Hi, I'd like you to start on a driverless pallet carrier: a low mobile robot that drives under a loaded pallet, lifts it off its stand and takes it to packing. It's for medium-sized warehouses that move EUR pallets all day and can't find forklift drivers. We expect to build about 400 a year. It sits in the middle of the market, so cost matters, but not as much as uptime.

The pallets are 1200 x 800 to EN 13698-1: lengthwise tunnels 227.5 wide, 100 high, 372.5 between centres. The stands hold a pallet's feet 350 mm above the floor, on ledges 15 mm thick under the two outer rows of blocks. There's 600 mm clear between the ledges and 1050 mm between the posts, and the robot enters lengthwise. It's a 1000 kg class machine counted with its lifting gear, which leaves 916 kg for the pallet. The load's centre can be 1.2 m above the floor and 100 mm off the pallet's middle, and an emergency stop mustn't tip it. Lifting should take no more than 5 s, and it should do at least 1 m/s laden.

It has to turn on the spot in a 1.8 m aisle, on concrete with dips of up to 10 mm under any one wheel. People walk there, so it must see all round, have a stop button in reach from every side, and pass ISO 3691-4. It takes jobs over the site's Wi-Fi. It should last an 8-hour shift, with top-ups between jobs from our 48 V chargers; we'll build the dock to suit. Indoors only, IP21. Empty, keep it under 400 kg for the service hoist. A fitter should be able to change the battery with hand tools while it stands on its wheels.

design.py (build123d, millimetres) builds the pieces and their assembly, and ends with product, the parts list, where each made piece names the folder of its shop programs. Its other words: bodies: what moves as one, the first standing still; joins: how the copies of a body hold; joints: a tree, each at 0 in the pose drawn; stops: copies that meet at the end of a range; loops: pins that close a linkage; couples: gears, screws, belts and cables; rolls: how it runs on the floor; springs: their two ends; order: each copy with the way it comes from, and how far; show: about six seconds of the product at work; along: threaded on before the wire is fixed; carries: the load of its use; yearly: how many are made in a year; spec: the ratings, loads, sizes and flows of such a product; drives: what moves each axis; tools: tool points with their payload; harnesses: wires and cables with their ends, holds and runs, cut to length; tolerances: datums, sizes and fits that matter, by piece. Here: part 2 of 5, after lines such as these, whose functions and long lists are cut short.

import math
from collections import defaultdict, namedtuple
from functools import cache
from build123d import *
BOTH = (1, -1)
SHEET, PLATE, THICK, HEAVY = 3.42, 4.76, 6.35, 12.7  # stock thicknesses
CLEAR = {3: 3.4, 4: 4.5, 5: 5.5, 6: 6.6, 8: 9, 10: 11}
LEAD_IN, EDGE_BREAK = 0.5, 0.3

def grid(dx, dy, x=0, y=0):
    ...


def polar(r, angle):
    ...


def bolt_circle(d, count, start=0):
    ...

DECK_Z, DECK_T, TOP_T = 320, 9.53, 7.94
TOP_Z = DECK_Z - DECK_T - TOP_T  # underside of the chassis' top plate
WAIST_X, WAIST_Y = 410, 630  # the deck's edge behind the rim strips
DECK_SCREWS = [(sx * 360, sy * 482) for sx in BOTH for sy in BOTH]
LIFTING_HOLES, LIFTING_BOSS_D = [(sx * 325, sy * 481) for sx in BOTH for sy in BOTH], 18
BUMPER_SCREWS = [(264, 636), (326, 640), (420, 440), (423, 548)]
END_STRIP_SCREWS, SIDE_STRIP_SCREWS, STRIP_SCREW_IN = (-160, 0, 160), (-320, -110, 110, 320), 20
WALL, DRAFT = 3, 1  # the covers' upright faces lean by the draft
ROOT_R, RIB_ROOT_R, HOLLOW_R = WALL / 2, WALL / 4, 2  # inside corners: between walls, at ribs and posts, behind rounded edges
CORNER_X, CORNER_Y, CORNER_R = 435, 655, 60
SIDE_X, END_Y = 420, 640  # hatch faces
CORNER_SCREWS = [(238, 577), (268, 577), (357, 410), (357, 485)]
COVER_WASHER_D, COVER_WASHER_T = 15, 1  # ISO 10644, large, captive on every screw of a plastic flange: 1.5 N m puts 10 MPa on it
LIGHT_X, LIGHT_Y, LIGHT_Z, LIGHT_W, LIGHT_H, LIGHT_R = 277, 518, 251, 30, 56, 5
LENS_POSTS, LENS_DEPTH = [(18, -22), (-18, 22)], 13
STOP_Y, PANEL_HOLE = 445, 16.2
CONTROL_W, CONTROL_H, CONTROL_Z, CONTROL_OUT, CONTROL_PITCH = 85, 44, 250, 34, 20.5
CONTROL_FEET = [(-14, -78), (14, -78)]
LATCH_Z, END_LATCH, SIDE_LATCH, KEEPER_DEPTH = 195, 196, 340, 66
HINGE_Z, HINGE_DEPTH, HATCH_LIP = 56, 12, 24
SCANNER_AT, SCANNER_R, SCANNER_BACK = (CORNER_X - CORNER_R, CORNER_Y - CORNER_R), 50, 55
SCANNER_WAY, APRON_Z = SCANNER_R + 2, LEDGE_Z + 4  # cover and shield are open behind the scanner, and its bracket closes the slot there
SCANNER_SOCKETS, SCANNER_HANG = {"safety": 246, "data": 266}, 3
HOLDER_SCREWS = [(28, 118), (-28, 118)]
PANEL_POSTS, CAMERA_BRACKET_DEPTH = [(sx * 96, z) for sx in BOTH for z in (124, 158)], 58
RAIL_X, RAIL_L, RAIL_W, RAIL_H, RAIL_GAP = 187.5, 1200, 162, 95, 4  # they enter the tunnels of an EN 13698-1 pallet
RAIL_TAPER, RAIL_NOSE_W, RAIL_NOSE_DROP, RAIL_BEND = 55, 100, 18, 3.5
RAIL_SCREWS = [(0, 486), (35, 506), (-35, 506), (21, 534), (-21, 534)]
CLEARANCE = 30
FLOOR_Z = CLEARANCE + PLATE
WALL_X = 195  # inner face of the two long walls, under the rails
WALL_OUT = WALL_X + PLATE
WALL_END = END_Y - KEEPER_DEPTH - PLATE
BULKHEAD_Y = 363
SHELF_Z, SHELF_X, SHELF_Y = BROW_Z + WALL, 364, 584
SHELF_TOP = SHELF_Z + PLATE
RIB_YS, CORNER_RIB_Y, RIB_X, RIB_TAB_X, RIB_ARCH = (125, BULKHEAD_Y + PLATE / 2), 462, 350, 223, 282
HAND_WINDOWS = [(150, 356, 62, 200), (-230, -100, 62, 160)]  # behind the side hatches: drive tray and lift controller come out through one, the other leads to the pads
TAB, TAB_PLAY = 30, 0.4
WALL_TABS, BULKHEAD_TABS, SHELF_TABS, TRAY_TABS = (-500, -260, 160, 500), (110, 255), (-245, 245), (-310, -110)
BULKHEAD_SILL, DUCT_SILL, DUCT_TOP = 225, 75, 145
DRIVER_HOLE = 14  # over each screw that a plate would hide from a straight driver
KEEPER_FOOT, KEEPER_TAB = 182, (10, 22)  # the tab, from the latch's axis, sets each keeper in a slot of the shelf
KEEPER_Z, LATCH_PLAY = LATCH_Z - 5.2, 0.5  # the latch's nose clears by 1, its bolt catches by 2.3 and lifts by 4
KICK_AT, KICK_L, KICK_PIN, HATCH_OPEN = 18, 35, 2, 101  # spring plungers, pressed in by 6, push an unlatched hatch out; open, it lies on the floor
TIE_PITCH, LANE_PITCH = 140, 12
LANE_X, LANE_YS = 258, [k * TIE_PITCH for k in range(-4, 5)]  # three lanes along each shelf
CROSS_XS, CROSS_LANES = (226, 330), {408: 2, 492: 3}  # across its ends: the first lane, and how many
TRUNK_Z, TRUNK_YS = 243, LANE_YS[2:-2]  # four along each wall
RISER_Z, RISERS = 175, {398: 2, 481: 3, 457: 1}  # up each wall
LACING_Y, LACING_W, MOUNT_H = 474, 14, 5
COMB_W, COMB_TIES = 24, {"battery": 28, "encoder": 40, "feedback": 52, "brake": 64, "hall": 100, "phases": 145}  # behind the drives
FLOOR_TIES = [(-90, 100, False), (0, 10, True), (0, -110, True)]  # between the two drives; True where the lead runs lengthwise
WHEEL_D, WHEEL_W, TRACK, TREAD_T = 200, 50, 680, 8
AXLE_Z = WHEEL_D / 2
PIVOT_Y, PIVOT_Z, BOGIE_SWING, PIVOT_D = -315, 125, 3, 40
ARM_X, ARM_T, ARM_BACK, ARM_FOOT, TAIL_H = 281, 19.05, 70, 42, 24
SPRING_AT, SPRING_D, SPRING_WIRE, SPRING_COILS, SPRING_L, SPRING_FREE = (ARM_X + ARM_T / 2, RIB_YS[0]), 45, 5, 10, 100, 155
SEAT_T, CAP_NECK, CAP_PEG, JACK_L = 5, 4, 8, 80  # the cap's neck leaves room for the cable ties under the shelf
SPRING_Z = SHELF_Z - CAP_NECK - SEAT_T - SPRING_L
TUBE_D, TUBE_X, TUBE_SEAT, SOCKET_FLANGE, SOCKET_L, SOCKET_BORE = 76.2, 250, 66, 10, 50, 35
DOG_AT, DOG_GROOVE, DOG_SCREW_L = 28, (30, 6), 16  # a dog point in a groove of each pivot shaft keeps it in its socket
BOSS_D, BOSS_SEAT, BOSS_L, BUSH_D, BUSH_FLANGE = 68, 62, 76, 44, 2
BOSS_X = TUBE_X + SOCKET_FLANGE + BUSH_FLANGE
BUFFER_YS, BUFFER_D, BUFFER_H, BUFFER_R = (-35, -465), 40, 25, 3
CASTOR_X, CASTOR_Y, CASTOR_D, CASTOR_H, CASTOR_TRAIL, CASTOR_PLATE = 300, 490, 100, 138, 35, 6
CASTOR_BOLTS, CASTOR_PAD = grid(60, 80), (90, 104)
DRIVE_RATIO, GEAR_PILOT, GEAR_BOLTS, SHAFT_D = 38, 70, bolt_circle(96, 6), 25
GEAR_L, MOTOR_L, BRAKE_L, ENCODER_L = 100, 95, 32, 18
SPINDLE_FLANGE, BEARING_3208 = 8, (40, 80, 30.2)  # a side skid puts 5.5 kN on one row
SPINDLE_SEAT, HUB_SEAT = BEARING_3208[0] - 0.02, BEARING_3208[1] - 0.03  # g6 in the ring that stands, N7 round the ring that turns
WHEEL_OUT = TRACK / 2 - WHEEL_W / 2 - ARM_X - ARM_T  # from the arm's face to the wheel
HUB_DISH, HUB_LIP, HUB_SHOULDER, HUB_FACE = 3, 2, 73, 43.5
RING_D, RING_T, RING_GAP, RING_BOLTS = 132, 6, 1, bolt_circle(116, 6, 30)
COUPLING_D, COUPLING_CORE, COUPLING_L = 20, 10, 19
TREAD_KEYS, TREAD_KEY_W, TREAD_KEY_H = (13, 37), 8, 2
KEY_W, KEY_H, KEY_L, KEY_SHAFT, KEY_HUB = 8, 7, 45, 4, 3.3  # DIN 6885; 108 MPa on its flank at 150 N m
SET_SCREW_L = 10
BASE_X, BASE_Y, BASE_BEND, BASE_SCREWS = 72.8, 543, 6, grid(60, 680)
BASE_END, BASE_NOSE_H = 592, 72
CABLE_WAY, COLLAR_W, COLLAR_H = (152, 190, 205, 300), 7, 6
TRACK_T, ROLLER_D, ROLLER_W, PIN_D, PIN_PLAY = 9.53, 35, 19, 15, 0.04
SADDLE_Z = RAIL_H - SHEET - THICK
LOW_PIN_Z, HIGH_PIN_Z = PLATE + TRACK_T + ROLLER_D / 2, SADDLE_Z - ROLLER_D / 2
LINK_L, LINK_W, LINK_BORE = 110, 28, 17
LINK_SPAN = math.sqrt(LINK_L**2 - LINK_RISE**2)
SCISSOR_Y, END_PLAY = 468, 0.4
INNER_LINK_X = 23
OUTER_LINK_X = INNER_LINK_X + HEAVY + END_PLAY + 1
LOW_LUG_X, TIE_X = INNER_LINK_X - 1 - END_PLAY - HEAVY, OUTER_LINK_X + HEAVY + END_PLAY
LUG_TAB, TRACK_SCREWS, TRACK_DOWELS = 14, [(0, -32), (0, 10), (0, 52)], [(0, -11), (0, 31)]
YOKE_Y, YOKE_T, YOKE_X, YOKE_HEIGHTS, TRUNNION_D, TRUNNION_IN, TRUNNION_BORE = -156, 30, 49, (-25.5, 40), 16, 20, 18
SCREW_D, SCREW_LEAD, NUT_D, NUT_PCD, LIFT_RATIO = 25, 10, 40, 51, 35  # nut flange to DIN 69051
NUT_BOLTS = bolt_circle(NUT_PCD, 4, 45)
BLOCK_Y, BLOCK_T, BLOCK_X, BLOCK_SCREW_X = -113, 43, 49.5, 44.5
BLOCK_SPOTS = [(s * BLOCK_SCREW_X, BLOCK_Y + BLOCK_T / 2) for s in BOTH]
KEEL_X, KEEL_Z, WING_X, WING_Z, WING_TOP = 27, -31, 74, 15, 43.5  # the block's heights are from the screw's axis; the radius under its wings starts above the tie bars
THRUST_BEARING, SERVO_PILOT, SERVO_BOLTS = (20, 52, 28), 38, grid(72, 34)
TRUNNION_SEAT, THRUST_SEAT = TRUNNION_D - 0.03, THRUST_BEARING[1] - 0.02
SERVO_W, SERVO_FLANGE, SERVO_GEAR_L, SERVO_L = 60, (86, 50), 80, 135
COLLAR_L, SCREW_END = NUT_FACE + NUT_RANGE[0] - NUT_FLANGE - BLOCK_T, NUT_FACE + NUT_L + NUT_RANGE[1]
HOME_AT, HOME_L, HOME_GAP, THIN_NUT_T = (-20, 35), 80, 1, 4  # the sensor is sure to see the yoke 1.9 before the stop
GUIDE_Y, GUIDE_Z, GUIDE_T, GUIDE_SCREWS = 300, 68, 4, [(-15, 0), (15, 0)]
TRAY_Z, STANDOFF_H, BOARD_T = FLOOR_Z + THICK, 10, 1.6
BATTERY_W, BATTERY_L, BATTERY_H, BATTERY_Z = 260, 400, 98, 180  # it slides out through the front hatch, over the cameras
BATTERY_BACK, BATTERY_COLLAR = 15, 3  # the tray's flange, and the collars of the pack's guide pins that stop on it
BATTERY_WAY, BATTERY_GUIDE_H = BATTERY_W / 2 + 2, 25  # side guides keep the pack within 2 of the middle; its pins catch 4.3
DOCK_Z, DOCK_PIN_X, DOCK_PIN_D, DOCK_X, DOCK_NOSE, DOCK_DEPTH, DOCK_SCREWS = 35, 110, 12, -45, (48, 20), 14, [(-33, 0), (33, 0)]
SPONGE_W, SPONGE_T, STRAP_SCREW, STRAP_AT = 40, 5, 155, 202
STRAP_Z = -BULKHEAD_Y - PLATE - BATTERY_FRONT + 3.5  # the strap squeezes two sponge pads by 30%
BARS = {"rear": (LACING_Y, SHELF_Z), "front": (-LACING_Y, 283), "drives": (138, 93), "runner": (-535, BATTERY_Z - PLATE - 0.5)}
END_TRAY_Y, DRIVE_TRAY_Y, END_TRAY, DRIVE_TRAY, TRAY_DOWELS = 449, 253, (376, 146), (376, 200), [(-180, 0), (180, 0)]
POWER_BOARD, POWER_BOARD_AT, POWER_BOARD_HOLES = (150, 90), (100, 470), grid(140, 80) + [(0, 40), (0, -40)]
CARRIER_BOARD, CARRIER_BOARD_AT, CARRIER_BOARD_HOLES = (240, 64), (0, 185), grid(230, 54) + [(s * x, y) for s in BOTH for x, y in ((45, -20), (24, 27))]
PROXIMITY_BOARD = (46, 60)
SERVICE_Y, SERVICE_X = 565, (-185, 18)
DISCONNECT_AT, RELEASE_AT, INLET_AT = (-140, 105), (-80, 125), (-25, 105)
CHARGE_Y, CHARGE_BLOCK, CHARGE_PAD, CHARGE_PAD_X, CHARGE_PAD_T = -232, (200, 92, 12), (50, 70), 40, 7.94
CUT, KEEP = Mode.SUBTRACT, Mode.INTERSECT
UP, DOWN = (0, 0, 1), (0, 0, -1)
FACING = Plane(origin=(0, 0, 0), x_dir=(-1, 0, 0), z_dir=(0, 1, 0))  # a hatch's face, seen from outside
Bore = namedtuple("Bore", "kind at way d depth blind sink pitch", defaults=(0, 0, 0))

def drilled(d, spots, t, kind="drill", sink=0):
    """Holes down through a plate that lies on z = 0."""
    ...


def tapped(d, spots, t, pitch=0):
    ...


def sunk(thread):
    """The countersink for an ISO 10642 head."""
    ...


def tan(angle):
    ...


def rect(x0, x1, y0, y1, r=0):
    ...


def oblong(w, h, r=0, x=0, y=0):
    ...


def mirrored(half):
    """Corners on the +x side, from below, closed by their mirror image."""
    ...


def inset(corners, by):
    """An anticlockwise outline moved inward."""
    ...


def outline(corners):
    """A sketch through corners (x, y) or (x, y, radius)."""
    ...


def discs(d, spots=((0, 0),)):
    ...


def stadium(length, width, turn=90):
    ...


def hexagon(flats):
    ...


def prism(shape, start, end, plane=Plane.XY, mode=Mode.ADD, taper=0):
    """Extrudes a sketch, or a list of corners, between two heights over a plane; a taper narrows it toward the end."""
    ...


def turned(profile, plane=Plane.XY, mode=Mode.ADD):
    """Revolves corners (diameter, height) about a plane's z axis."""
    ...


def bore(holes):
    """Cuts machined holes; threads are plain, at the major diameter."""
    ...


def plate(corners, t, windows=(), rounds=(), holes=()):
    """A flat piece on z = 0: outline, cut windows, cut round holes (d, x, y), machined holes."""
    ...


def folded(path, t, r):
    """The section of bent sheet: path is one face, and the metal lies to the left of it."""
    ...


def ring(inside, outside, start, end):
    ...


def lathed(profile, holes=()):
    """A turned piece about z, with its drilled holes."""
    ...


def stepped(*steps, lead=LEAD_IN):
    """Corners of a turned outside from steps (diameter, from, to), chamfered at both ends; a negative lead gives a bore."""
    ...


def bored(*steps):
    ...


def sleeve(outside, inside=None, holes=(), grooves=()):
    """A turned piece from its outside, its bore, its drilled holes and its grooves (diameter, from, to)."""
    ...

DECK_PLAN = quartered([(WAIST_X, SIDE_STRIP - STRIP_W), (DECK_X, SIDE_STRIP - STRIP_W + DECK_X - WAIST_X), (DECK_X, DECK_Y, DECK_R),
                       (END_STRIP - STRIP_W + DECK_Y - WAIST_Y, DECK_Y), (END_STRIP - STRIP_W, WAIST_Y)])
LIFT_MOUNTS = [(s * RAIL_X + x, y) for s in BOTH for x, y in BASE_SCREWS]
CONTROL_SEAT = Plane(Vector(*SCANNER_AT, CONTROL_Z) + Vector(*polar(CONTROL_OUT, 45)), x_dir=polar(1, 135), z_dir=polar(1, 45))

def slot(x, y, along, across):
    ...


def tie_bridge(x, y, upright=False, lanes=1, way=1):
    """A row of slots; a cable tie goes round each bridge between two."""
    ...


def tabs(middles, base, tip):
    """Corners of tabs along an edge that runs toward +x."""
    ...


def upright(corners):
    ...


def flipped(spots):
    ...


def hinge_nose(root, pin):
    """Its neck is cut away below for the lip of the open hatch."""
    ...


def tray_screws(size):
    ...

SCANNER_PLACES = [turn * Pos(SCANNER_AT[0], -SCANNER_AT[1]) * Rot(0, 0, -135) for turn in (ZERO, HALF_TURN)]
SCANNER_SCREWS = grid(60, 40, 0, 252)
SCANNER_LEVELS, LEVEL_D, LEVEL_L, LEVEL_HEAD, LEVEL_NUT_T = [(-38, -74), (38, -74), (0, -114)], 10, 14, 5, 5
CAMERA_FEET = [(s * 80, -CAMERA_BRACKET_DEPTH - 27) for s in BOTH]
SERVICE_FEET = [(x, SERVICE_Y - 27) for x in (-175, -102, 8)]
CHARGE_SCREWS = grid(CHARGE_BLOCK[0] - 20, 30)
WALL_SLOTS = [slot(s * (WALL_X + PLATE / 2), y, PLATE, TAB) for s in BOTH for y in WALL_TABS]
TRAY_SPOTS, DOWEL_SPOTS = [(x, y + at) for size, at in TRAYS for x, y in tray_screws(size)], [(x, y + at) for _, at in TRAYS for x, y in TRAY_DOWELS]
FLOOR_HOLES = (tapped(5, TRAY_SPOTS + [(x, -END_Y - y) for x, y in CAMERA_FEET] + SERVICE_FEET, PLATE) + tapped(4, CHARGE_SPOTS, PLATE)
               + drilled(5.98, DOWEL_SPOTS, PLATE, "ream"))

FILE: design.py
@cache
def make_floor_pan():
    """Notched under both gearmotors, which sink by 17 before the buffers touch."""
    edge, notch = WALL_OUT + 5, ARM_X - GEAR_L - MOTOR_L - 6
    plan = mirrored([(edge, -SHELF_Y, 5), (edge, -45, 5), (notch, -45, 10), (notch, 45, 10), (edge, 45, 5), (edge, SHELF_Y, 5)])
    pads = oblong(2 * CHARGE_PAD_X + CHARGE_PAD[0] + 20, CHARGE_PAD[1] + 14, 8, 0, CHARGE_Y)
    return plate(plan, PLATE, WALL_SLOTS + [pads] + [w for spot in FLOOR_TIES for w in tie_bridge(*spot)], holes=FLOOR_HOLES)


WALL_HOLES = tapped(8, [(s * (END_Y - HINGE_DEPTH), HINGE_Z) for s in BOTH], PLATE, pitch=1)
GUSSET_YS = [CASTOR_Y + s * (CASTOR_PAD[1] + PLATE) / 2 for s in BOTH]
GUSSET_TAB_Z, END_HINGE_TIE, PILLAR_TIE = 175, (545, 62), (469, 270)


@cache
def make_long_wall():
    """x runs along the robot, y up."""
    end = [(WALL_END, FLOOR_Z), *hinge_nose(WALL_END, END_Y - HINGE_DEPTH), (WALL_END, LATCH_Z - 12), (WALL_END - 12, LATCH_Z - 12, 3),
           (WALL_END - 12, LATCH_Z + 17, 3), (WALL_END, LATCH_Z + 17), (WALL_END, TOP_Z)]
    motor_way = [(-68, FLOOR_Z), (-68, 175, 30), (68, 175, 30), (68, FLOOR_Z)]
    corners = (tabs(WALL_TABS[:2], FLOOR_Z, CLEARANCE + 0.5) + motor_way + tabs(WALL_TABS[2:], FLOOR_Z, CLEARANCE + 0.5) + end
               + tabs(WALL_TABS[::3], TOP_Z, TOP_Z + 6)[::-1] + [(-y, *rest) for y, *rest in end[::-1]])
    windows = [rect(s * y, s * (y + 66), SHELF_Z, 290, 10) for s in BOTH for y in (386, 486)] + [rect(*w, 20) for w in HAND_WINDOWS]
    windows += [slot(s * (BULKHEAD_Y + PLATE / 2), z, PLATE, TAB) for s in BOTH for z in (*BULKHEAD_TABS, HINGE_Z + 6)]
    windows += [slot(y, SHELF_Z + PLATE / 2, TAB, PLATE) for y in SHELF_TABS] + [slot(y, BATTERY_Z - PLATE / 2, TAB, PLATE) for y in TRAY_TABS]
    windows += [slot(y, GUSSET_TAB_Z, PLATE, TAB) for y in GUSSET_YS] + [slot(y, z + PLATE / 2, LACING_W, PLATE) for y, z in BARS.values()]
    windows += [w for y in TRUNK_YS for w in tie_bridge(y, TRUNK_Z, lanes=4)] + tie_bridge(*PILLAR_TIE)
    for s in BOTH:
        windows += tie_bridge(s * END_HINGE_TIE[0], END_HINGE_TIE[1])
        windows += [w for y, lanes in RISERS.items() for w in tie_bridge(s * y, RISER_Z, True, lanes, s)]
    return plate(corners, PLATE, windows, [(TUBE_D + 0.4, PIVOT_Y, PIVOT_Z)], WALL_HOLES)


@cache
def make_lacing_bar():
    """Cables that cross an end compartment are tied along it."""
    return plate(oblong(2 * WALL_OUT - 1, LACING_W), PLATE)


@cache
def make_cable_comb():
    """Each cable that comes from a bogie is tied to a bridge of its own."""
    end = [(WALL_X, -COMB_W / 2), (WALL_X, -LACING_W / 2), (WALL_OUT - 0.5, -LACING_W / 2)]
    slots = sorted({s * x + k * LANE_PITCH / 2 for x in COMB_TIES.values() for s in BOTH for k in BOTH})
    return plate(mirrored(end + flipped(end)[::-1]), PLATE, [oblong(5, 10, 0, x) for x in slots])


# Bought control units: width, length, height. Their flanges take four M4 screws.
UNIT_SIZES = {"Motor controller": (140, 90, 35), "Lift controller": (140, 80, 35), "Safety controller": (110, 90, 50), "Converter": (110, 70, 35), "Loudspeaker": (90, 44, 30),
              "Computer": (170, 104, 55), "Router": (80, 90, 30), "Contactor": (44, 56, 55), "Fuse block": (64, 90, 40)}
TRAY_UNITS = {"Front tray": [("Computer", -70, -END_TRAY_Y), ("Router", 110, -END_TRAY_Y)],
              "Drive tray": [("Motor controller", 0, 290), ("Contactor", -150, 290)],
              "Rear tray": [("Fuse block", -136, 440), ("Contactor", -72, 450), ("Contactor", -14, 450)]}
BULKHEAD_UNITS, UNIT_Z = {"Lift controller": 0, "Safety controller": 65, "Converter": -70}, 210
SPEAKER_AT, BULKHEAD_TIE, HOME_TIE = (-110, 138), (80, 130), (-70, 280)


def ears(unit, x=0, y=0):
    w, length, _ = UNIT_SIZES[unit]
    return grid(w - 16, length + 14, x, y)


BULKHEAD_HOLES = tapped(4, [p for unit, x in BULKHEAD_UNITS.items() for p in ears(unit, x, UNIT_Z)], PLATE)
BULKHEAD_SIDE = [(WALL_X, FLOOR_Z), *upright(tabs(BULKHEAD_TABS, WALL_X, WALL_OUT - 0.5)), (WALL_X, TOP_Z)]
FRONT_BULKHEAD_HOLES = tapped(4, ears("Loudspeaker", *SPEAKER_AT), PLATE) + tapped(5, [(s * STRAP_SCREW, STRAP_AT) for s in BOTH], PLATE)


@cache
def make_bulkhead():
    windows = [rect(s * 138, s * 185, BULKHEAD_SILL, 290, 8) for s in BOTH] + [rect(-180, 180, DUCT_SILL, DUCT_TOP, 12), rect(-170, 170, 48, DUCT_SILL - 9, 6)]
    windows += [rect(s * 138, s * 185, DUCT_TOP + 9, BULKHEAD_SILL - 9, 8) for s in BOTH]  # the bars between the windows take cable ties
    return plate(mirrored(BULKHEAD_SIDE), PLATE, windows + tie_bridge(*HOME_TIE), holes=BULKHEAD_HOLES)


@cache
def make_front_bulkhead():
    """The battery goes in through its window, the charging block through the arch at its foot."""
    arch = CHARGE_BLOCK[0] / 2 + 5
    windows = [rect(-BATTERY_WAY, BATTERY_WAY, BATTERY_Z - 1, BATTERY_Z + BATTERY_H + 3, 3), *[rect(s * 150, s * 185, 230, 290, 8) for s in BOTH], *tie_bridge(*BULKHEAD_TIE)]
    return plate(mirrored([(arch, DUCT_SILL, 8), (arch, FLOOR_Z), *BULKHEAD_SIDE]), PLATE, windows, holes=FRONT_BULKHEAD_HOLES)


BUFFERS = [(ARM_X + ARM_T / 2, y) for y in BUFFER_YS]
CONTROL_SCREWS = [tuple(CONTROL_SEAT.from_local_coords((x, 0, z)))[:2] for x, z in CONTROL_FEET]
SHELF_HOLES = tapped(5, [(x, s * y) for s in BOTH for x, y in CORNER_SCREWS] + CONTROL_SCREWS, PLATE) + tapped(8, [(x, s * y) for s in BOTH for x, y in BUFFERS], PLATE)
SHELF_WAY, SHELF_WAY_TIE = (330, 290), (318, 345)


@cache
def make_shelf():
    wheel_way = [(SHELF_X, -45, 4), (312, -45, 8), (312, 45, 8), (SHELF_X, 45, 4)]
    corners = [(WALL_OUT, -SHELF_Y), (294, -SHELF_Y, 4), (SHELF_X, -510, 4), *wheel_way, (SHELF_X, SHELF_Y, 8), (WALL_OUT, SHELF_Y),
               *upright(tabs(SHELF_TABS, WALL_OUT, WALL_X + 0.5))[::-1]]
    windows = [slot(RIB_TAB_X, s * y, TAB, PLATE) for s in BOTH for y in (*RIB_YS, CORNER_RIB_Y)] + [oblong(30, 50, 10, *SHELF_WAY), *tie_bridge(*SHELF_WAY_TIE, True)]
    windows += [w for y in LANE_YS for w in tie_bridge(LANE_X, y, True, 3)]
    windows += [w for s in BOTH for x in CROSS_XS for y, lanes in CROSS_LANES.items() for w in tie_bridge(x, s * y, False, lanes, s)]
    tab_at, tab, depth = sum(KEEPER_TAB) / 2, KEEPER_TAB[1] - KEEPER_TAB[0], KEEPER_DEPTH + PLATE / 2
    for s in BOTH:
        windows += [slot(END_LATCH + tab_at, s * (END_Y - depth), tab, PLATE), slot(SIDE_X - depth, s * (SIDE_LATCH + tab_at), PLATE, tab)]
    return plate(corners, PLATE, windows, [(CAP_PEG + 0.3, SPRING_AT[0], s * SPRING_AT[1]) for s in BOTH], SHELF_HOLES)


def rib(nose=()):
    inner, outer = LANE_X - LANE_PITCH, RIB_X - 12
    arch = [(inner, SHELF_TOP), (inner, RIB_ARCH, 16), (outer, RIB_ARCH, 16), (outer, SHELF_TOP)]
    return plate([(WALL_OUT, SHELF_TOP), *tabs([RIB_TAB_X], SHELF_TOP, SHELF_Z + 0.5), *arch, (RIB_X, SHELF_TOP), *nose, (RIB_X, TOP_Z), (WALL_OUT, TOP_Z)], PLATE)


@cache
def make_rib():
    return rib()


@cache
def make_corner_rib():
    """Its nose stands 0.8 behind the shield's wall, and takes a blow on the stop button."""
    tip, under = CORNER_X - WALL - 1.7, LIGHT_Z - 5
    return rib([(RIB_X, under, 6), (tip, under, 2), (tip, under + 26, 2), (RIB_X, RIB_ARCH, 6)])


@cache
def make_castor_gusset():
    reach = CASTOR_X + CASTOR_PAD[0] / 2 - 10
    return plate([(WALL_OUT, CASTOR_H), (reach, CASTOR_H), (reach, SHELF_Z), (WALL_OUT, SHELF_Z), *upright(tabs([GUSSET_TAB_Z], WALL_OUT, WALL_X + 0.5))[::-1]], PLATE)


CASTOR_PAD_HOLES = tapped(8, CASTOR_BOLTS, HEAVY)


@cache
def make_castor_pad():
    return plate(oblong(*CASTOR_PAD, 10), HEAVY, holes=CASTOR_PAD_HOLES)


HINGE_ARM_HOLES, HINGE_ARM_TIE = tapped(8, [(SIDE_X - HINGE_DEPTH, HINGE_Z)], PLATE, pitch=1), (355, 62)


@cache
def make_hinge_arm():
    corners = [(WALL_OUT, 40), (362, 40), *hinge_nose(370, SIDE_X - HINGE_DEPTH), (370, 84, 8), (WALL_OUT, 84), *upright(tabs([HINGE_Z + 6], WALL_OUT, WALL_X + 0.5))[::-1]]
    return plate(corners, PLATE, tie_bridge(*HINGE_ARM_TIE), holes=HINGE_ARM_HOLES)


KEEPER_HOLES = tapped(10, [(-KICK_AT, LATCH_Z)], PLATE)


@cache
def make_keeper():
    (heel, toe), back, tip = KEEPER_TAB, -KICK_AT - 11, SHELF_TOP - 0.5
    corners = [(back, KEEPER_FOOT, 2), (toe, KEEPER_FOOT, 2), (toe, tip), (heel, tip), (heel, SHELF_Z), (back, SHELF_Z)]
    return plate(corners, PLATE, [rect(-9, 9, KEEPER_Z, LATCH_Z + 17, 2)], holes=KEEPER_HOLES)


def over_scanners(spots):
    return [tuple((at * Pos(*p)).position)[:2] for at in SCANNER_PLACES for p in spots]


STRIP_SPOTS = [(x, s * (WAIST_Y - STRIP_SCREW_IN)) for s in BOTH for x in END_STRIP_SCREWS] + [(s * (WAIST_X - STRIP_SCREW_IN), y) for s in BOTH for y in SIDE_STRIP_SCREWS]
TOP_PLATE_HOLES = (tapped(5, STRIP_SPOTS + [(sx * x, sy * y) for sx in BOTH for sy in BOTH for x, y in BUMPER_SCREWS], TOP_T) + tapped(8, DECK_SCREWS + LIFT_MOUNTS, TOP_T)
                   + tapped(5, over_scanners(SCANNER_LEVELS), TOP_T))
LIFTING_PAD_SHAPE = stepped((25, -15, 0), (LIFTING_BOSS_D, 0, DECK_Z - TOP_Z))
LIFTING_PAD_HOLES = [Bore("tap", (0, 0, DECK_Z - TOP_Z), DOWN, 12, 22, 27)]


@cache
def make_lifting_pad():
    """Its head is welded under the top plate, and it ends flush with the deck: a DIN 580 M12 eye bolt goes in with all its 20.5."""
    return sleeve(LIFTING_PAD_SHAPE, holes=LIFTING_PAD_HOLES)


@cache
def make_top_plate():
    windows = [mirrored([(105, -340, 8), (105, -320, 8), (CABLE_WAY[1], -320, 16), (CABLE_WAY[1], 320, 16)])] + [rect(-160, 160, s * 385, s * 565, 20) for s in BOTH]
    for sx in BOTH:
        windows.append(rect(sx * 235, sx * 368, -108, 108, 16))
        for sy in BOTH:
            windows += [rect(sx * 235, sx * 368, sy * 142, sy * 348, 16), rect(sx * 222, sx * 385, sy * 382, sy * 447, 16), rect(sx * 215, sx * 285, sy * 480, sy * 612, 16)]
    windows += [slot(s * (WALL_X + TOP_T / 2), y, TOP_T, TAB) for s in BOTH for y in WALL_TABS[::3]]  # plug welds
    rounds = [(LIFTING_BOSS_D + 0.3, *p) for p in LIFTING_HOLES] + [(DRIVER_HOLE, *p) for p in TRAY_SPOTS + SERVICE_FEET[:1] + CONTROL_SCREWS]
    return plate(inset(DECK_PLAN, ROOT_R), TOP_T, windows, rounds, TOP_PLATE_HOLES)  # its edge clears the root of the bumpers' flange


SEAT_FROM = TUBE_X + SOCKET_FLANGE - SOCKET_L - 2
TUBE_BORE = bored((TUBE_SEAT, -TUBE_X, -SEAT_FROM), (TUBE_D - 2 * THICK, 2 - SEAT_FROM, SEAT_FROM - 2), (TUBE_SEAT, SEAT_FROM, TUBE_X))
TUBE_HOLES = [Bore("drill", (TUBE_D / 2, 0, s * (TUBE_X + SOCKET_FLANGE - DOG_AT)), (-1, 0, 0), 10, THICK) for s in BOTH]


@cache
def make_pivot_tube():
    """Both ends are bored for the sockets."""
    return sleeve([(TUBE_D, -TUBE_X), (TUBE_D, TUBE_X)], TUBE_BORE, TUBE_HOLES)


BATTERY_TRAY_HOLES = [Bore("tap", (DOCK_X + x, BATTERY_BACK + PLATE, PLATE + DOCK_Z), (0, -1, 0), 4, PLATE) for x, _ in DOCK_SCREWS]


@cache
def make_battery_tray():
    """Its flange takes the pack's two guide pins and carries the plug."""
    back, z = BATTERY_BACK + PLATE, PLATE + DOCK_Z
    with BuildPart() as tray:
        prism(folded([(-BULKHEAD_Y, 0), (back, 0), (back, z + 25)], PLATE, BASE_BEND), -WALL_X, WALL_X, Plane.YZ)
        for y in TRAY_TABS:
            prism(oblong(2 * WALL_OUT - 1, TAB, 0, 0, y), 0, PLATE)
            for s in BOTH:
                prism(slot(s * (BATTERY_WAY + PLATE / 2), y, PLATE, TAB), 0, PLATE, mode=CUT)
        prism(oblong(CHARGE_BLOCK[0], 70, 10, 0, CHARGE_Y), 0, PLATE, mode=CUT)  # to the charging block's screws
        prism(discs(DOCK_PIN_D + 0.6, [(s * DOCK_PIN_X, z) for s in BOTH]) + outline(inset(oblong(*DOCK_NOSE, 2, DOCK_X, z), -1)), -back, -BATTERY_BACK, Plane.XZ, CUT)
        bore(BATTERY_TRAY_HOLES)
    return tray.part


@cache
def make_battery_guide():
    """It runs on from the bulkhead's window to the tray's bend; x is along the robot, y up from the tray."""
    front, back = 0.5 - BULKHEAD_Y, BATTERY_BACK - BASE_BEND - 4
    return plate([(front, 0), *tabs(TRAY_TABS, 0, 0.5 - PLATE), (back, 0), (back, BATTERY_GUIDE_H, 5), (front, BATTERY_GUIDE_H, 5)], PLATE)


@cache
def make_battery_strap():
    side, foot = BATTERY_W / 2 + 0.4, STRAP_SCREW + 12
    with BuildPart() as strap:
        prism(folded([(-foot, 0), (-side, 0), (-side, STRAP_Z), (side, STRAP_Z), (side, 0), (foot, 0)], SHEET, RAIL_BEND), -SPONGE_W / 2, SPONGE_W / 2, Plane.XZ)
        prism(discs(CLEAR[6], [(s * STRAP_SCREW, 0) for s in BOTH]), 0, SHEET, mode=CUT)
    return strap.part


HANGER_Z = TOP_Z - SCANNER_HANG
SCANNER_BRACKET_HOLES = [Bore("tap", (x, y, HANGER_Z), DOWN, LEVEL_D, SHEET, pitch=1) for x, y in SCANNER_LEVELS]


@cache
def make_scanner_bracket():
    tail, (low, high) = SCANNER_LEVELS[-1][1] - 12, SCANNER_SOCKETS.values()
    with BuildPart() as bracket:
        prism(folded([(-SCANNER_BACK, APRON_Z), (-SCANNER_BACK, HANGER_Z), (tail, HANGER_Z)], SHEET, RAIL_BEND), -SCANNER_R, SCANNER_R, Plane.YZ)
        prism(mirrored([(14, tail), (SCANNER_R, -78), (SCANNER_R, 0)]), APRON_Z, HANGER_Z, mode=KEEP)
        prism(discs(CLEAR[5], SCANNER_SCREWS) + Pos(0, (low + high) / 2) * stadium(high - low + 22, 22), -SCANNER_BACK - SHEET, -SCANNER_BACK, FACING, CUT)
        bore(SCANNER_BRACKET_HOLES)
    return bracket.part


def standing_bracket(face, x0, x1, top, feet, cutouts):
    """An angle that stands on the floor pan with its face toward +y."""
    with BuildPart() as bracket:
        prism(folded([(face - 38, FLOOR_Z), (face, FLOOR_Z), (face, top)], SHEET, RAIL_BEND), x0, x1, Plane.YZ)
        prism(discs(CLEAR[5], feet), FLOOR_Z, FLOOR_Z + SHEET, mode=CUT)
        for cutout in cutouts:
            prism(cutout, -face, SHEET - face, Plane.XZ, CUT)
    return bracket.part


@cache
def make_camera_bracket():
    return standing_bracket(-CAMERA_BRACKET_DEPTH, -110, 110, 168, CAMERA_FEET, [discs(4.8, PANEL_POSTS + HOLDER_SCREWS), outline(rect(-36, 36, 58, 98, 8))])


DISCONNECT_SCREWS, INLET_SCREWS = [(-18, 0), (18, 0)], [(-22, 0), (22, 0)]


@cache
def make_service_panel():
    screws = [(x + at[0], z + at[1]) for at, spots in ((DISCONNECT_AT, DISCONNECT_SCREWS), (INLET_AT, INLET_SCREWS)) for x, z in spots]
    return standing_bracket(SERVICE_Y, *SERVICE_X, 150, SERVICE_FEET, [discs(CLEAR[4], screws), discs(12, [DISCONNECT_AT]), discs(PANEL_HOLE, [RELEASE_AT]), discs(31, [INLET_AT])])


CONTROL_SPOTS = [((k - 1.5) * CONTROL_PITCH, 0) for k in range(4)]
CONTROL_FLOOR = SHELF_TOP - CONTROL_Z


@cache
def make_control_panel():
    """z outward through the corner, y up; its foot is screwed to the shelf."""
    with BuildPart() as panel:
        prism(folded([(28, 0), (CONTROL_FLOOR, 0), (CONTROL_FLOOR, CONTROL_FEET[0][1] - 10)], SHEET, RAIL_BEND), -43, 43, Plane.YZ)
        prism(discs(PANEL_HOLE, CONTROL_SPOTS), -SHEET, 0, mode=CUT)
        prism(discs(CLEAR[5] + 0.5, CONTROL_FEET), -CONTROL_FLOOR, -CONTROL_FLOOR - SHEET, Plane.XZ, CUT)
    return panel.part


def tray_holes(name, y, board=()):
    return tapped(4, [p for unit, ux, uy in TRAY_UNITS[name] for p in ears(unit, ux, uy - y)], THICK) + tapped(3, [(bx, by - y) for bx, by in board], THICK)


CARRIER_POSTS = [(x + CARRIER_BOARD_AT[0], y + CARRIER_BOARD_AT[1]) for x, y in CARRIER_BOARD_HOLES]
POWER_POSTS = [(x + POWER_BOARD_AT[0], y + POWER_BOARD_AT[1]) for x, y in POWER_BOARD_HOLES]
FRONT_TRAY_HOLES = tray_holes("Front tray", -END_TRAY_Y)
DRIVE_TRAY_HOLES = tray_holes("Drive tray", DRIVE_TRAY_Y, CARRIER_POSTS)
REAR_TRAY_HOLES = tray_holes("Rear tray", END_TRAY_Y, POWER_POSTS)


def tray(size, holes):
    return plate(oblong(*size, 6), THICK, rounds=[(CLEAR[5] + 0.5, *p) for p in tray_screws(size)] + [(6.5, *p) for p in TRAY_DOWELS], holes=holes)


@cache
def make_front_tray():
    return tray(END_TRAY, FRONT_TRAY_HOLES)


@cache
def make_drive_tray():
    return tray(DRIVE_TRAY, DRIVE_TRAY_HOLES)


@cache
def make_rear_tray():
    return tray(END_TRAY, REAR_TRAY_HOLES)


PAD_SCREWS, SLEEVE_D, WASHER_T = [(0, -15), (0, 15)], 10, 1.6  # sleeves take the current and the screws' load through the block
PAD_SPOTS = [(s * CHARGE_PAD_X, y) for s in BOTH for _, y in PAD_SCREWS]
CHARGE_BLOCK_HOLES = drilled(CLEAR[4], CHARGE_SCREWS, CHARGE_BLOCK[2]) + drilled(SLEEVE_D + 0.2, PAD_SPOTS, CHARGE_BLOCK[2])
CHARGE_PAD_HOLES = tapped(6, PAD_SCREWS, CHARGE_PAD_T)


@cache
def make_charging_block():
    return plate(oblong(*CHARGE_BLOCK[:2]), CHARGE_BLOCK[2], holes=CHARGE_BLOCK_HOLES)


@cache
def make_charging_pad():
    return plate(oblong(*CHARGE_PAD, 8), CHARGE_PAD_T, holes=CHARGE_PAD_HOLES)


def bare_board(size, holes):
    return plate(oblong(*size, 2), BOARD_T, rounds=[(3.2, *p) for p in holes])


@cache
def make_power_board():
    return bare_board(POWER_BOARD, POWER_BOARD_HOLES)


@cache
def make_carrier_board():
    return bare_board(CARRIER_BOARD, CARRIER_BOARD_HOLES)


PROXIMITY_BOARD_HOLES = [(-x, y) for x, y in LENS_POSTS]


@cache
def make_proximity_board():
    """Plugs and chips on top, toward the chassis; the lamps underneath, toward the lens."""
    return bare_board(PROXIMITY_BOARD, PROXIMITY_BOARD_HOLES)


# ---------------------------------------------------------------- Bogies and wheels
SOCKET_SHAPE = stepped((TUBE_SEAT - 0.1, -SOCKET_L, -SOCKET_FLANGE), (75, -SOCKET_FLANGE, 0)), bored((SOCKET_BORE, -SOCKET_L, 0))
SOCKET_HOLES = [Bore("tap", (TUBE_SEAT / 2, 0, -DOG_AT), (-1, 0, 0), 8, (TUBE_SEAT - SOCKET_BORE) / 2 + 1)]
JOURNAL_L = BOSS_L + 2 * BUSH_FLANGE + 0.3
PIVOT_SEAT, PIVOT_JOURNAL = SOCKET_BORE + 0.05, PIVOT_D - 0.04  # ground; the sockets are honed in line after welding
PIVOT_SHAFT_SHAPE = stepped((PIVOT_SEAT, 2 - SOCKET_L, 0), (PIVOT_JOURNAL, 0, JOURNAL_L), lead=1)
PIVOT_SHAFT_GROOVES = [(DOG_GROOVE[0], -DOG_AT - DOG_GROOVE[1] / 2, -DOG_AT + DOG_GROOVE[1] / 2)]
PIVOT_SHAFT_HOLES = [Bore("tap", (0, 0, JOURNAL_L), DOWN, 10, 22, 27)]
BOSS_SHAPE = stepped((BOSS_D, 0, ARM_X - BOSS_X), (BOSS_SEAT - 0.3, ARM_X - BOSS_X, BOSS_L)), bored((BUSH_D, 0, BOSS_L))


@cache
def make_pivot_socket():
    return sleeve(*SOCKET_SHAPE, SOCKET_HOLES)


@cache
def make_pivot_shaft():
    return sleeve(PIVOT_SHAFT_SHAPE, holes=PIVOT_SHAFT_HOLES, grooves=PIVOT_SHAFT_GROOVES)

@cache
def make_pivot_boss():
    return sleeve(*BOSS_SHAPE)


@cache
def make_pivot_washer():
    return plate(discs(56), THICK, rounds=[(CLEAR[10], 0, 0)])


ARM_HOLES = drilled(CLEAR[8], [(y, z + AXLE_Z) for y, z in GEAR_BOLTS], ARM_T) + [Bore("tap", (SPRING_AT[1], ARM_FOOT, ARM_T / 2), (0, 1, 0), 8, TAIL_H)]


@cache
def make_bogie_arm():
    """x runs along the robot, y up: castor pad in front, pivot, gearbox seat, and the spring's tail behind."""
    seat, heel, nose = CASTOR_H + HEAVY, CASTOR_PAD[1] / 2 - CASTOR_Y, -CASTOR_Y - 42
    tail, tail_top = SPRING_AT[1] + 15, ARM_FOOT + TAIL_H
    rear, front = (SHELF_Z - BUFFER_H - (abs(y - PIVOT_Y) + BUFFER_D / 2 - BUFFER_R) * tan(BOGIE_SWING) for y in BUFFER_YS)
    corners = [(nose, seat), (heel, seat), (heel, CASTOR_H), (PIVOT_Y - 80, 132, 40), (PIVOT_Y - 28, 72, 35), (-40, ARM_FOOT, 100), (tail, ARM_FOOT, 4), (tail, tail_top, 4),
               (ARM_BACK, tail_top, 20), (ARM_BACK, rear, 20), (heel + 50, rear, 50), (heel + 5, front, 30), (-CASTOR_Y - 10, front, 20), (nose, seat + 14, 6)]
    return plate(corners, ARM_T, rounds=[(GEAR_PILOT, 0, AXLE_Z), (BOSS_SEAT, PIVOT_Y, PIVOT_Z), (68, -110, 113), (60, -205, 118)], holes=ARM_HOLES)


SPRING_SPIGOT = SPRING_D - 2 * SPRING_WIRE - 1
CAP_SHAPE = stepped((SPRING_SPIGOT, -10, 0), (SPRING_D, 0, SEAT_T), (18, SEAT_T, SEAT_T + CAP_NECK), (CAP_PEG, SEAT_T + CAP_NECK, SEAT_T + CAP_NECK + 4.5))
SEAT_SHAPE = stepped((SPRING_D, -SEAT_T, 0), (SPRING_SPIGOT, 0, 19))
JACK_SOCKET = 8.2, ARM_FOOT + JACK_L - SPRING_Z + SEAT_T  # across, deep


@cache
def make_traction_spring():
    return lathed(ring(SPRING_D - 2 * SPRING_WIRE, SPRING_D, 0, SPRING_L))


@cache
def make_spring_cap():
    return sleeve(CAP_SHAPE)


@cache
def make_spring_seat():
    """It rides on the tip of a bolt in the arm's tail: the spring goes in slack with the wheel hanging, and the bolt, run home, loads it."""
    d, depth = JACK_SOCKET
    with BuildPart() as seat:
        add(sleeve(SEAT_SHAPE))
        prism(discs(d), -SEAT_T, depth - SEAT_T, mode=CUT)
    return seat.part


BEARINGS_FROM = WHEEL_OUT + HUB_DISH + HUB_LIP  # from the arm's outer face
BEARINGS_TO = BEARINGS_FROM + BEARING_3208[2]
SPINDLE_SHAPE = (stepped((GEAR_PILOT - 0.04, -8, 0), (112, 0, SPINDLE_FLANGE), (47, SPINDLE_FLANGE, BEARINGS_FROM), (SPINDLE_SEAT, BEARINGS_FROM, BEARINGS_TO + 6)),
                 bored((SHAFT_D + 3, -8, BEARINGS_TO + 6)))
SPINDLE_GROOVES = [(37.5, BEARINGS_TO, BEARINGS_TO + 1.85)]  # DIN 471, 40 x 1.75
SPINDLE_HOLES = drilled(CLEAR[8], GEAR_BOLTS, SPINDLE_FLANGE)


@cache
def make_wheel_spindle():
    return sleeve(*SPINDLE_SHAPE, SPINDLE_HOLES, SPINDLE_GROOVES)


HUB_D = WHEEL_D - 2 * TREAD_T
HUB_SHAPE = (stepped((HUB_D, 0, WHEEL_W)),
             [(HUB_D - 12, 0), (HUB_D - 22, HUB_DISH), (HUB_SHOULDER, HUB_DISH), (HUB_SHOULDER, HUB_DISH + HUB_LIP), (HUB_SEAT, HUB_DISH + HUB_LIP),
              (HUB_SEAT, HUB_FACE - 1), (HUB_SEAT + 2, HUB_FACE), (HUB_D - 22, HUB_FACE), (HUB_D - 12, WHEEL_W)])
HUB_HOLES = [Bore("drill", (x, y, HUB_FACE), DOWN, COUPLING_D, HUB_FACE - HUB_DISH) for x, y in RING_BOLTS + bolt_circle(138, 6)]
HUB_CLIP_GROOVE = (83.5, BEARINGS_TO - WHEEL_OUT, BEARINGS_TO - WHEEL_OUT + 2.65)  # DIN 472, 80 x 2.5
HUB_GROOVES = [(HUB_D - 2 * TREAD_KEY_H, z - TREAD_KEY_W / 2, z + TREAD_KEY_W / 2) for z in TREAD_KEYS]


@cache
def make_wheel_hub():
    with BuildPart() as hub:
        add(sleeve(*HUB_SHAPE, HUB_HOLES, HUB_GROOVES))
        turned(ring(HUB_SHOULDER, *HUB_CLIP_GROOVE), mode=CUT)
    return hub.part


@cache
def make_wheel_tread():
    """Polyurethane, 95 Shore A; two ribs in the rim's grooves keep it from walking off."""
    crown = 0.5  # it falls to both edges, which is the mould's draft
    ribs = [c for d, start, end in HUB_GROOVES for c in ((HUB_D, start), (d, start), (d, end), (HUB_D, end))]
    return lathed([(HUB_D, LEAD_IN), (WHEEL_D - 2 * crown, LEAD_IN, 3), (WHEEL_D, WHEEL_W / 2), (WHEEL_D - 2 * crown, WHEEL_W - LEAD_IN, 3), (HUB_D, WHEEL_W - LEAD_IN), *ribs[::-1]])


RING_BOSS = KEY_L + 2
RING_SHAPE = stepped((RING_D, 0, RING_T), (46, RING_T, RING_BOSS)), bored((SHAFT_D, 0, RING_BOSS))
RING_HOLES = tapped(6, RING_BOLTS, RING_T)
SET_SCREW_HOLE = Bore("tap", (-23, 0, (RING_T + RING_BOSS) / 2), (1, 0, 0), 6, 12)


@cache
def make_drive_ring():
    with BuildPart() as ring:
        add(sleeve(*RING_SHAPE, RING_HOLES + [SET_SCREW_HOLE]))
        prism(rect(0, SHAFT_D / 2 + KEY_HUB, -KEY_W / 2, KEY_W / 2), 0, RING_BOSS, mode=CUT)  # DIN 6885 keyway
    return ring.part


# ---------------------------------------------------------------- Lift
BASE_HOLES = ([Bore("drill", (x, s * SCISSOR_Y + y, 0), UP, CLEAR[6], PLATE, sink=sunk(6)) for s in BOTH for x, y in TRACK_SCREWS]
              + drilled(10, [(x, s * SCISSOR_Y + y) for s in BOTH for x, y in TRACK_DOWELS], PLATE, "ream") + tapped(6, BLOCK_SPOTS, PLATE)
              + [Bore("tap", (s * BASE_X, e * GUIDE_Y + y, GUIDE_Z), (-s, 0, 0), 4, PLATE) for s in BOTH for e in BOTH for y, _ in GUIDE_SCREWS])


@cache
def make_rail_base():
    """A tray whose walls follow the cover into both noses, under 5 from it: no finger gets under the raised cover's edge."""
    round_, back, top, draw = BASE_BEND + PLATE, BLOCK_Y + BLOCK_T, SADDLE_Z - 1, (RAIL_W - RAIL_NOSE_W) / 2 / RAIL_TAPER
    straight, tip, reach = BASE_Y - 3, BASE_X - draw * (BASE_END - BASE_Y), (BASE_END - BASE_Y) * math.hypot(1, draw)
    nose, sill = tip - PLATE - 0.5, LOW_PIN_Z + WING_Z - 1.5
    slanted = Plane((BASE_X, BASE_Y, 0), x_dir=(-draw, 1, 0), z_dir=(1, draw, 0))
    with BuildPart() as cheeks:
        prism(folded([(BASE_X, straight), (BASE_X, BASE_Y), (tip, BASE_END)], PLATE, BASE_BEND), 0, top)
        prism([(-10, round_), (3, round_), (3, 2), (reach, 2), (reach, BASE_NOSE_H), (3, top), (-10, top)], -20, 10, slanted, KEEP)
        mirror(about=Plane.YZ)
    with BuildPart() as end:
        prism(folded([(straight, 0), (BASE_END, 0), (BASE_END, BASE_NOSE_H)], PLATE, BASE_BEND), -BASE_X, BASE_X, Plane.YZ)
        prism(mirrored([(BASE_X - round_ - 5, straight), (nose, BASE_END - round_ - 3), (nose, BASE_END)]), 0, BASE_NOSE_H, mode=KEEP)
    with BuildPart() as base:
        prism(folded([(-BASE_X, top), (-BASE_X, 0), (BASE_X, 0), (BASE_X, top)], PLATE, BASE_BEND), -straight, 0, Plane.XZ)
        add([cheeks.part, end.part])
        mirror(about=Plane.XZ)
        # The bearing block's keel and wings push on shoulders in floor and walls, which are one line in the flat blank.
        prism(mirrored([(35, BLOCK_Y - 3, 3), (35, back), (15, back), (15, back + 60, 5), (44, back + 60, 5), (44, CABLE_WAY[3] + COLLAR_W + 2, 12)]), 0, PLATE, mode=CUT)
        prism([(BLOCK_Y - 4, top), (BLOCK_Y - 2, sill, 2), (back, sill, 1), (back, top - 7), (back + 3, top)], -BASE_X, BASE_X, Plane.YZ, CUT)
        prism(discs(CLEAR[8], BASE_SCREWS), 0, PLATE, mode=CUT)
        bore(BASE_HOLES)
    return base.part


def lug_slots(x):
    return [slot(s * (x + HEAVY / 2), -LINK_SPAN / 2, HEAVY, LUG_TAB) for s in BOTH]


TRACK_HOLES = tapped(6, TRACK_SCREWS, TRACK_T) + drilled(9.98, TRACK_DOWELS, TRACK_T, "ream")  # the dowels take the scissor's thrust


@cache
def make_roller_track():
    return plate(oblong(78, 136, 4), TRACK_T, lug_slots(LOW_LUG_X), holes=TRACK_HOLES)


def saddle_holes(end):
    return tapped(4, [(x, end * (y - SCISSOR_Y)) for x, y in RAIL_SCREWS], THICK)


def saddle(end):
    return plate(rect(-58, 58, -end * 70, end * (BASE_Y - SCISSOR_Y), 4), THICK, lug_slots(INNER_LINK_X), holes=saddle_holes(end))


@cache
def make_front_saddle():
    return saddle(-1)


@cache
def make_rear_saddle():
    return saddle(1)


def eyes(d, spots):
    """Reamed, with a lead-in."""
    return drilled(d, spots, HEAVY, "ream", d + 2 * LEAD_IN)


LUG_HOLES = eyes(PIN_D, [(0, 0)])


@cache
def make_pivot_lug():
    foot = -ROLLER_D / 2
    return plate(mirrored([(LUG_TAB / 2, foot - 5.5), (LUG_TAB / 2, foot), (14, foot), (14, 14, 12)]), HEAVY, holes=LUG_HOLES)


LINK_EYES = [(k * LINK_L / 2, 0) for k in (-1, 0, 1)]
LINK_HOLES = eyes(LINK_BORE, LINK_EYES)


@cache
def make_scissor_link():
    return plate(stadium(LINK_L + LINK_W, LINK_W, 0), HEAVY, holes=LINK_HOLES)


TIE_EYES = [s * SCISSOR_Y + LINK_SPAN / 2 for s in (-1, 1)]
TIE_HOLES = eyes(PIN_D, [(y, 0) for y in TIE_EYES]) + eyes(TRUNNION_BORE, [(YOKE_Y, 0)])


@cache
def make_tie_bar():
    """Deep where the yoke pushes the front scissor, slim where it pulls the rear one under that scissor's middle pin."""
    front, rear = TIE_EYES
    top = [(rear + 14, 14, 13), (rear - 16, 14, 10), (rear - 32, 7, 20), (YOKE_Y + 32, 7, 20), (YOKE_Y + 12, 17, 15), (YOKE_Y - 12, 17, 15), (YOKE_Y - 30, 14, 20), (front - 14, 14, 13)]
    return plate(top + [(y, -z, r) for y, z, r in top[::-1]], HEAVY, holes=TIE_HOLES)


# Pins and axles: where the circlips stand, and the half length of the shoulder between the inner parts
LIFT_PINS = {"Foot pin": (INNER_LINK_X + HEAVY + END_PLAY, 0), "Head pin": (OUTER_LINK_X + HEAVY + END_PLAY, 0),
             "Middle pin": (OUTER_LINK_X + HEAVY + END_PLAY, INNER_LINK_X - 1 - END_PLAY),
             "Upper axle": (INNER_LINK_X + HEAVY + ROLLER_W + 2 * END_PLAY, INNER_LINK_X - 1 - END_PLAY),
             "Lower axle": (TIE_X + HEAVY + END_PLAY, INNER_LINK_X + HEAVY - ROLLER_W - END_PLAY)}


def pin_shape(name):
    clip, shoulder = LIFT_PINS[name]
    d, end = PIN_D - PIN_PLAY, clip + 3
    steps = [(d, -end, -shoulder), (21, -shoulder, shoulder), (d, shoulder, end)] if shoulder else [(d, -end, end)]
    return stepped(*steps), [(14.3, -clip - 1.1, -clip), (14.3, clip, clip + 1.1)]  # DIN 471, 15 x 1


def lift_pin(name):
    outside, grooves = pin_shape(name)
    return sleeve(outside, grooves=grooves)


@cache
def make_foot_pin():
    return lift_pin("Foot pin")


@cache
def make_head_pin():
    return lift_pin("Head pin")


@cache
def make_middle_pin():
    return lift_pin("Middle pin")


@cache
def make_upper_axle():
    return lift_pin("Upper axle")


@cache
def make_lower_axle():
    return lift_pin("Lower axle")


YOKE_PLAN = rect(-YOKE_X, YOKE_X, *YOKE_HEIGHTS, 3)
YOKE_HOLES = tapped(6, NUT_BOLTS, YOKE_T) + drilled(10, SERVO_BOLTS, YOKE_T)  # the gearbox's screws pass through
TRUNNION_HOLES = [Bore("ream", (s * YOKE_X, 0, YOKE_T / 2), (-s, 0, 0), TRUNNION_SEAT, TRUNNION_IN + 0.45, TRUNNION_IN + 0.5) for s in BOTH]


@cache
def make_nut_yoke():
    return plate(YOKE_PLAN, YOKE_T, rounds=[(NUT_D, 0, 0)], holes=YOKE_HOLES + TRUNNION_HOLES)


# The block lies with its gearbox face on z = 0; y is up.
BLOCK_FOOT = PLATE - LOW_PIN_Z
BLOCK_PLAN = mirrored([(KEEL_X, KEEL_Z), (KEEL_X + BLOCK_FOOT - KEEL_Z, BLOCK_FOOT, 7.5), (BLOCK_X, BLOCK_FOOT, 1), (BLOCK_X, WING_Z, 7.5), (WING_X, WING_Z, 1), (WING_X, WING_TOP, 1)])
BLOCK_HOLES = drilled(CLEAR[5], SERVO_BOLTS, BLOCK_T)
BLOCK_JIG_HOLES = ([Bore("drill", (s * BLOCK_SCREW_X, y, BLOCK_T / 2), (0, way, 0), CLEAR[6], 36) for s in BOTH for y, way in ((WING_TOP, -1), (BLOCK_FOOT, 1))]
                   + [Bore("drill", (*HOME_AT, 0), UP, CLEAR[8], BLOCK_T - 16, BLOCK_T - 16), Bore("tap", (*HOME_AT, BLOCK_T), DOWN, 8, 16, pitch=1)])


@cache
def make_bearing_block():
    with BuildPart() as block:
        add(plate(BLOCK_PLAN, BLOCK_T, rounds=[(SERVO_PILOT, 0, 0)], holes=BLOCK_HOLES + BLOCK_JIG_HOLES))
        prism(discs(THRUST_SEAT), BLOCK_T - THRUST_BEARING[2], BLOCK_T, mode=CUT)
    return block.part


@cache
def make_bearing_retainer():
    return plate(oblong(*SERVO_FLANGE, 5), THICK, rounds=[(SERVO_PILOT, 0, 0)] + [(CLEAR[5], *p) for p in SERVO_BOLTS])


# The nut runs between a collar and a disc on the screw itself, so the motor's force at either hard stop stays out of the base.
COLLAR_SHAPE = stepped((30, 0, COLLAR_L), lead=0.2), stepped((SCREW_D + 0.06, 0, COLLAR_L), lead=-0.2)


@cache
def make_stop_collar():
    return sleeve(*COLLAR_SHAPE)


@cache
def make_stroke_stop():
    return plate(discs(NUT_D - 2), HEAVY, rounds=[(13, 0, 0)])


GUIDE_HOLES = drilled(CLEAR[4], GUIDE_SCREWS, GUIDE_T, sink=sunk(4) + 0.8)


@cache
def make_guide_pad():
    return plate(oblong(52, 30, 3), GUIDE_T, holes=GUIDE_HOLES)


# ---------------------------------------------------------------- Bought parts
HEADS = {"Cap screw": ("ISO4762", {3: (5.5, 3, 2.5), 4: (7, 4, 3), 5: (8.5, 5, 4), 6: (10, 6, 5), 8: (13, 8, 6), 12: (18, 12, 10)}),  # across, high, key
         "Button screw": ("ISO7380", {4: (7.6, 2.2, 2.5), 5: (9.5, 2.75, 3)}),
         "Sunk screw": ("ISO10642", {4: (8.96, 0, 2.5), 5: (11.2, 0, 3), 6: (13.44, 0, 4), 8: (17.92, 0, 5)}),
         "Hex bolt": ("ISO4017", {5: (8, 3.5, 0), 8: (13, 5.3, 0), 10: (17, 6.4, 0)}),
         "Tapping screw": ("TAPPING", {2.9: (5.5, 2.4, 2), 4.2: (8, 3.5, 3)})}


@cache
def screw(name):
    """A standard screw by its name, such as Cap screw M5x12."""
    kind, size = name.rsplit(" ", 1)
    d, length = map(float, size.lstrip("M").split("x"))
    across, high, key = HEADS[kind][1][d]
    shank = [(0, -length), (0.8 * d, -length), (d, 0.1 * d - length)]
    with BuildPart() as part:
        if kind == "Sunk screw":
            turned(shank + [(d, (d - across) / 2), (across, 0), (0, 0)])
        elif kind == "Hex bolt":
            turned(shank + [(d, 0), (0, 0)])
            prism(hexagon(across), 0, high)
        else:
            edge, crown = (0.9, 0.9) if kind == "Cap screw" else (0.3, 0.55)
            turned(shank + [(d, 0), (across, 0), (across, edge * high), (crown * across, high), (0, high)])
        if key:
            prism(hexagon(key), high, high - 0.4 * d, mode=CUT)
    return part.part


def flanged_bush(d, outside, length, flange):
    t = (outside - d) / 2
    return lathed([(d, t - length), (outside - 0.5, t - length), (outside, t + 0.7 - length), (outside, 0), (flange, 0), (flange, t), (d, t)])


@cache
def make_pivot_bush():
    return flanged_bush(PIVOT_D, BUSH_D, 26, 53)


@cache
def make_link_bush():
    return flanged_bush(PIN_D, LINK_BORE, 12, 23)


@cache
def make_trunnion_bush():
    return flanged_bush(TRUNNION_D, TRUNNION_BORE, 12, 24)


def circlip(groove, t, width, lug, gap):
    lugs = [(s * (gap + lug) / 2, -math.sqrt((groove + lug) ** 2 - (gap + lug) ** 2) / 2) for s in BOTH]
    with BuildPart() as clip:
        prism(discs(groove + 1.6 * width, [(0, 0.2 * width)]) + discs(lug + 0.2, lugs), 0, t)
        prism(discs(groove) + outline(rect(-gap / 2, gap / 2, -groove, 0)) + discs(0.45 * lug, lugs), 0, t, mode=CUT)
    return clip.part


@cache
def make_pin_circlip():
    return circlip(14.3, 1, 2.2, 3.6, 3.3)


@cache
def make_spindle_circlip():
    return circlip(37.5, 1.75, 4.4, 6, 5.6)


@cache
def make_hub_circlip():
    groove, t, width, gap = HUB_CLIP_GROOVE[0], 2.5, 7, 10
    lugs = [polar(groove / 2 - 5, s * 14 - 90) for s in BOTH]
    with BuildPart() as clip:
        prism(discs(groove) - discs(groove - 1.6 * width, [(0, -0.2 * width)]) + discs(7, lugs), 0, t)
        prism(outline(rect(-gap / 2, gap / 2, -groove, 0)) + discs(3, lugs), 0, t, mode=CUT)
    return clip.part


@cache
def make_coupling_sleeve():
    return lathed(ring(6.4, COUPLING_CORE, 0, COUPLING_L))


@cache
def make_coupling_bush():
    """Barrel-shaped: it is soft until the torque flattens its crown."""
    start, end, low = RING_GAP + 1, COUPLING_L - 1, COUPLING_D - 2
    return lathed([(COUPLING_CORE, start), (low, start), (COUPLING_D, start + 6), (COUPLING_D, end - 6), (low, end), (COUPLING_CORE, end)])


@cache
def make_wheel_bearing_inner():
    return lathed(ring(BEARING_3208[0], 54, 0, BEARING_3208[2]))


@cache
def make_wheel_bearing_outer():
    return lathed(ring(54.1, BEARING_3208[1], 0, BEARING_3208[2]))


@cache
def make_thrust_bearing_inner():
    return lathed(ring(THRUST_BEARING[0], 34, 0, THRUST_BEARING[2]))


@cache
def make_thrust_bearing_outer():
    return lathed(ring(34.1, THRUST_BEARING[1], 0, THRUST_BEARING[2]))


@cache
def make_track_roller():
    return lathed([(PIN_D, 0), (27, 0), (27, 0.5), (ROLLER_D, 0.5, 0.6), (ROLLER_D, ROLLER_W - 0.5, 0.6), (27, ROLLER_W - 0.5), (27, ROLLER_W), (PIN_D, ROLLER_W)])


@cache
def make_trunnion():
    return sleeve(stepped((TRUNNION_D, 0, 32), lead=1))


@cache
def make_track_dowel():
    return sleeve(stepped((10, 0, 18), lead=1))


@cache
def make_tray_dowel():
    return sleeve(stepped((6, 0, 12), lead=0.6))


@cache
def make_set_screw():
    with BuildPart() as part:
        add(sleeve(stepped((6, -SET_SCREW_L, 0), lead=0.8)))
        prism(hexagon(3), 0, -3.5, mode=CUT)
    return part.part


@cache
def make_dog_screw():
    with BuildPart() as part:
        add(sleeve(stepped((5.5, -DOG_SCREW_L, 4 - DOG_SCREW_L), (8, 4 - DOG_SCREW_L, 0))))
        prism(hexagon(4), 0, -5, mode=CUT)
    return part.part


@cache
def make_levelling_screw():
    """Its tip is z = 0."""
    with BuildPart() as part:
        prism(discs(LEVEL_D), 0, LEVEL_L)
        prism(hexagon(13), LEVEL_L, LEVEL_L + LEVEL_HEAD)
        prism(discs(CLEAR[5]), 0, LEVEL_L + LEVEL_HEAD, mode=CUT)
    return part.part


@cache
def make_levelling_nut():
    return plate(hexagon(16), LEVEL_NUT_T, rounds=[(LEVEL_D, 0, 0)])


@cache
def with_washer(name):
    """A screw with its captive washer, whose bearing face is z = 0."""
    with BuildPart() as part:
        prism(discs(COVER_WASHER_D), 0, COVER_WASHER_T)
        add(Pos(0, 0, COVER_WASHER_T) * screw(name))
    return part.part


@cache
def make_buffer():
    return lathed([(0, -BUFFER_H), (BUFFER_D, -BUFFER_H, BUFFER_R), (BUFFER_D, 0), (8, 0), (8, 8), (0, 8)])


@cache
def make_drive_key():
    return plate(stadium(KEY_L, KEY_W, 0), KEY_H)


@cache
def make_contact_sleeve():
    return lathed(ring(6.4, SLEEVE_D, 0, CHARGE_BLOCK[2]))


@cache
def make_pad_washer():
    return lathed(ring(6.4, 18, 0, WASHER_T))
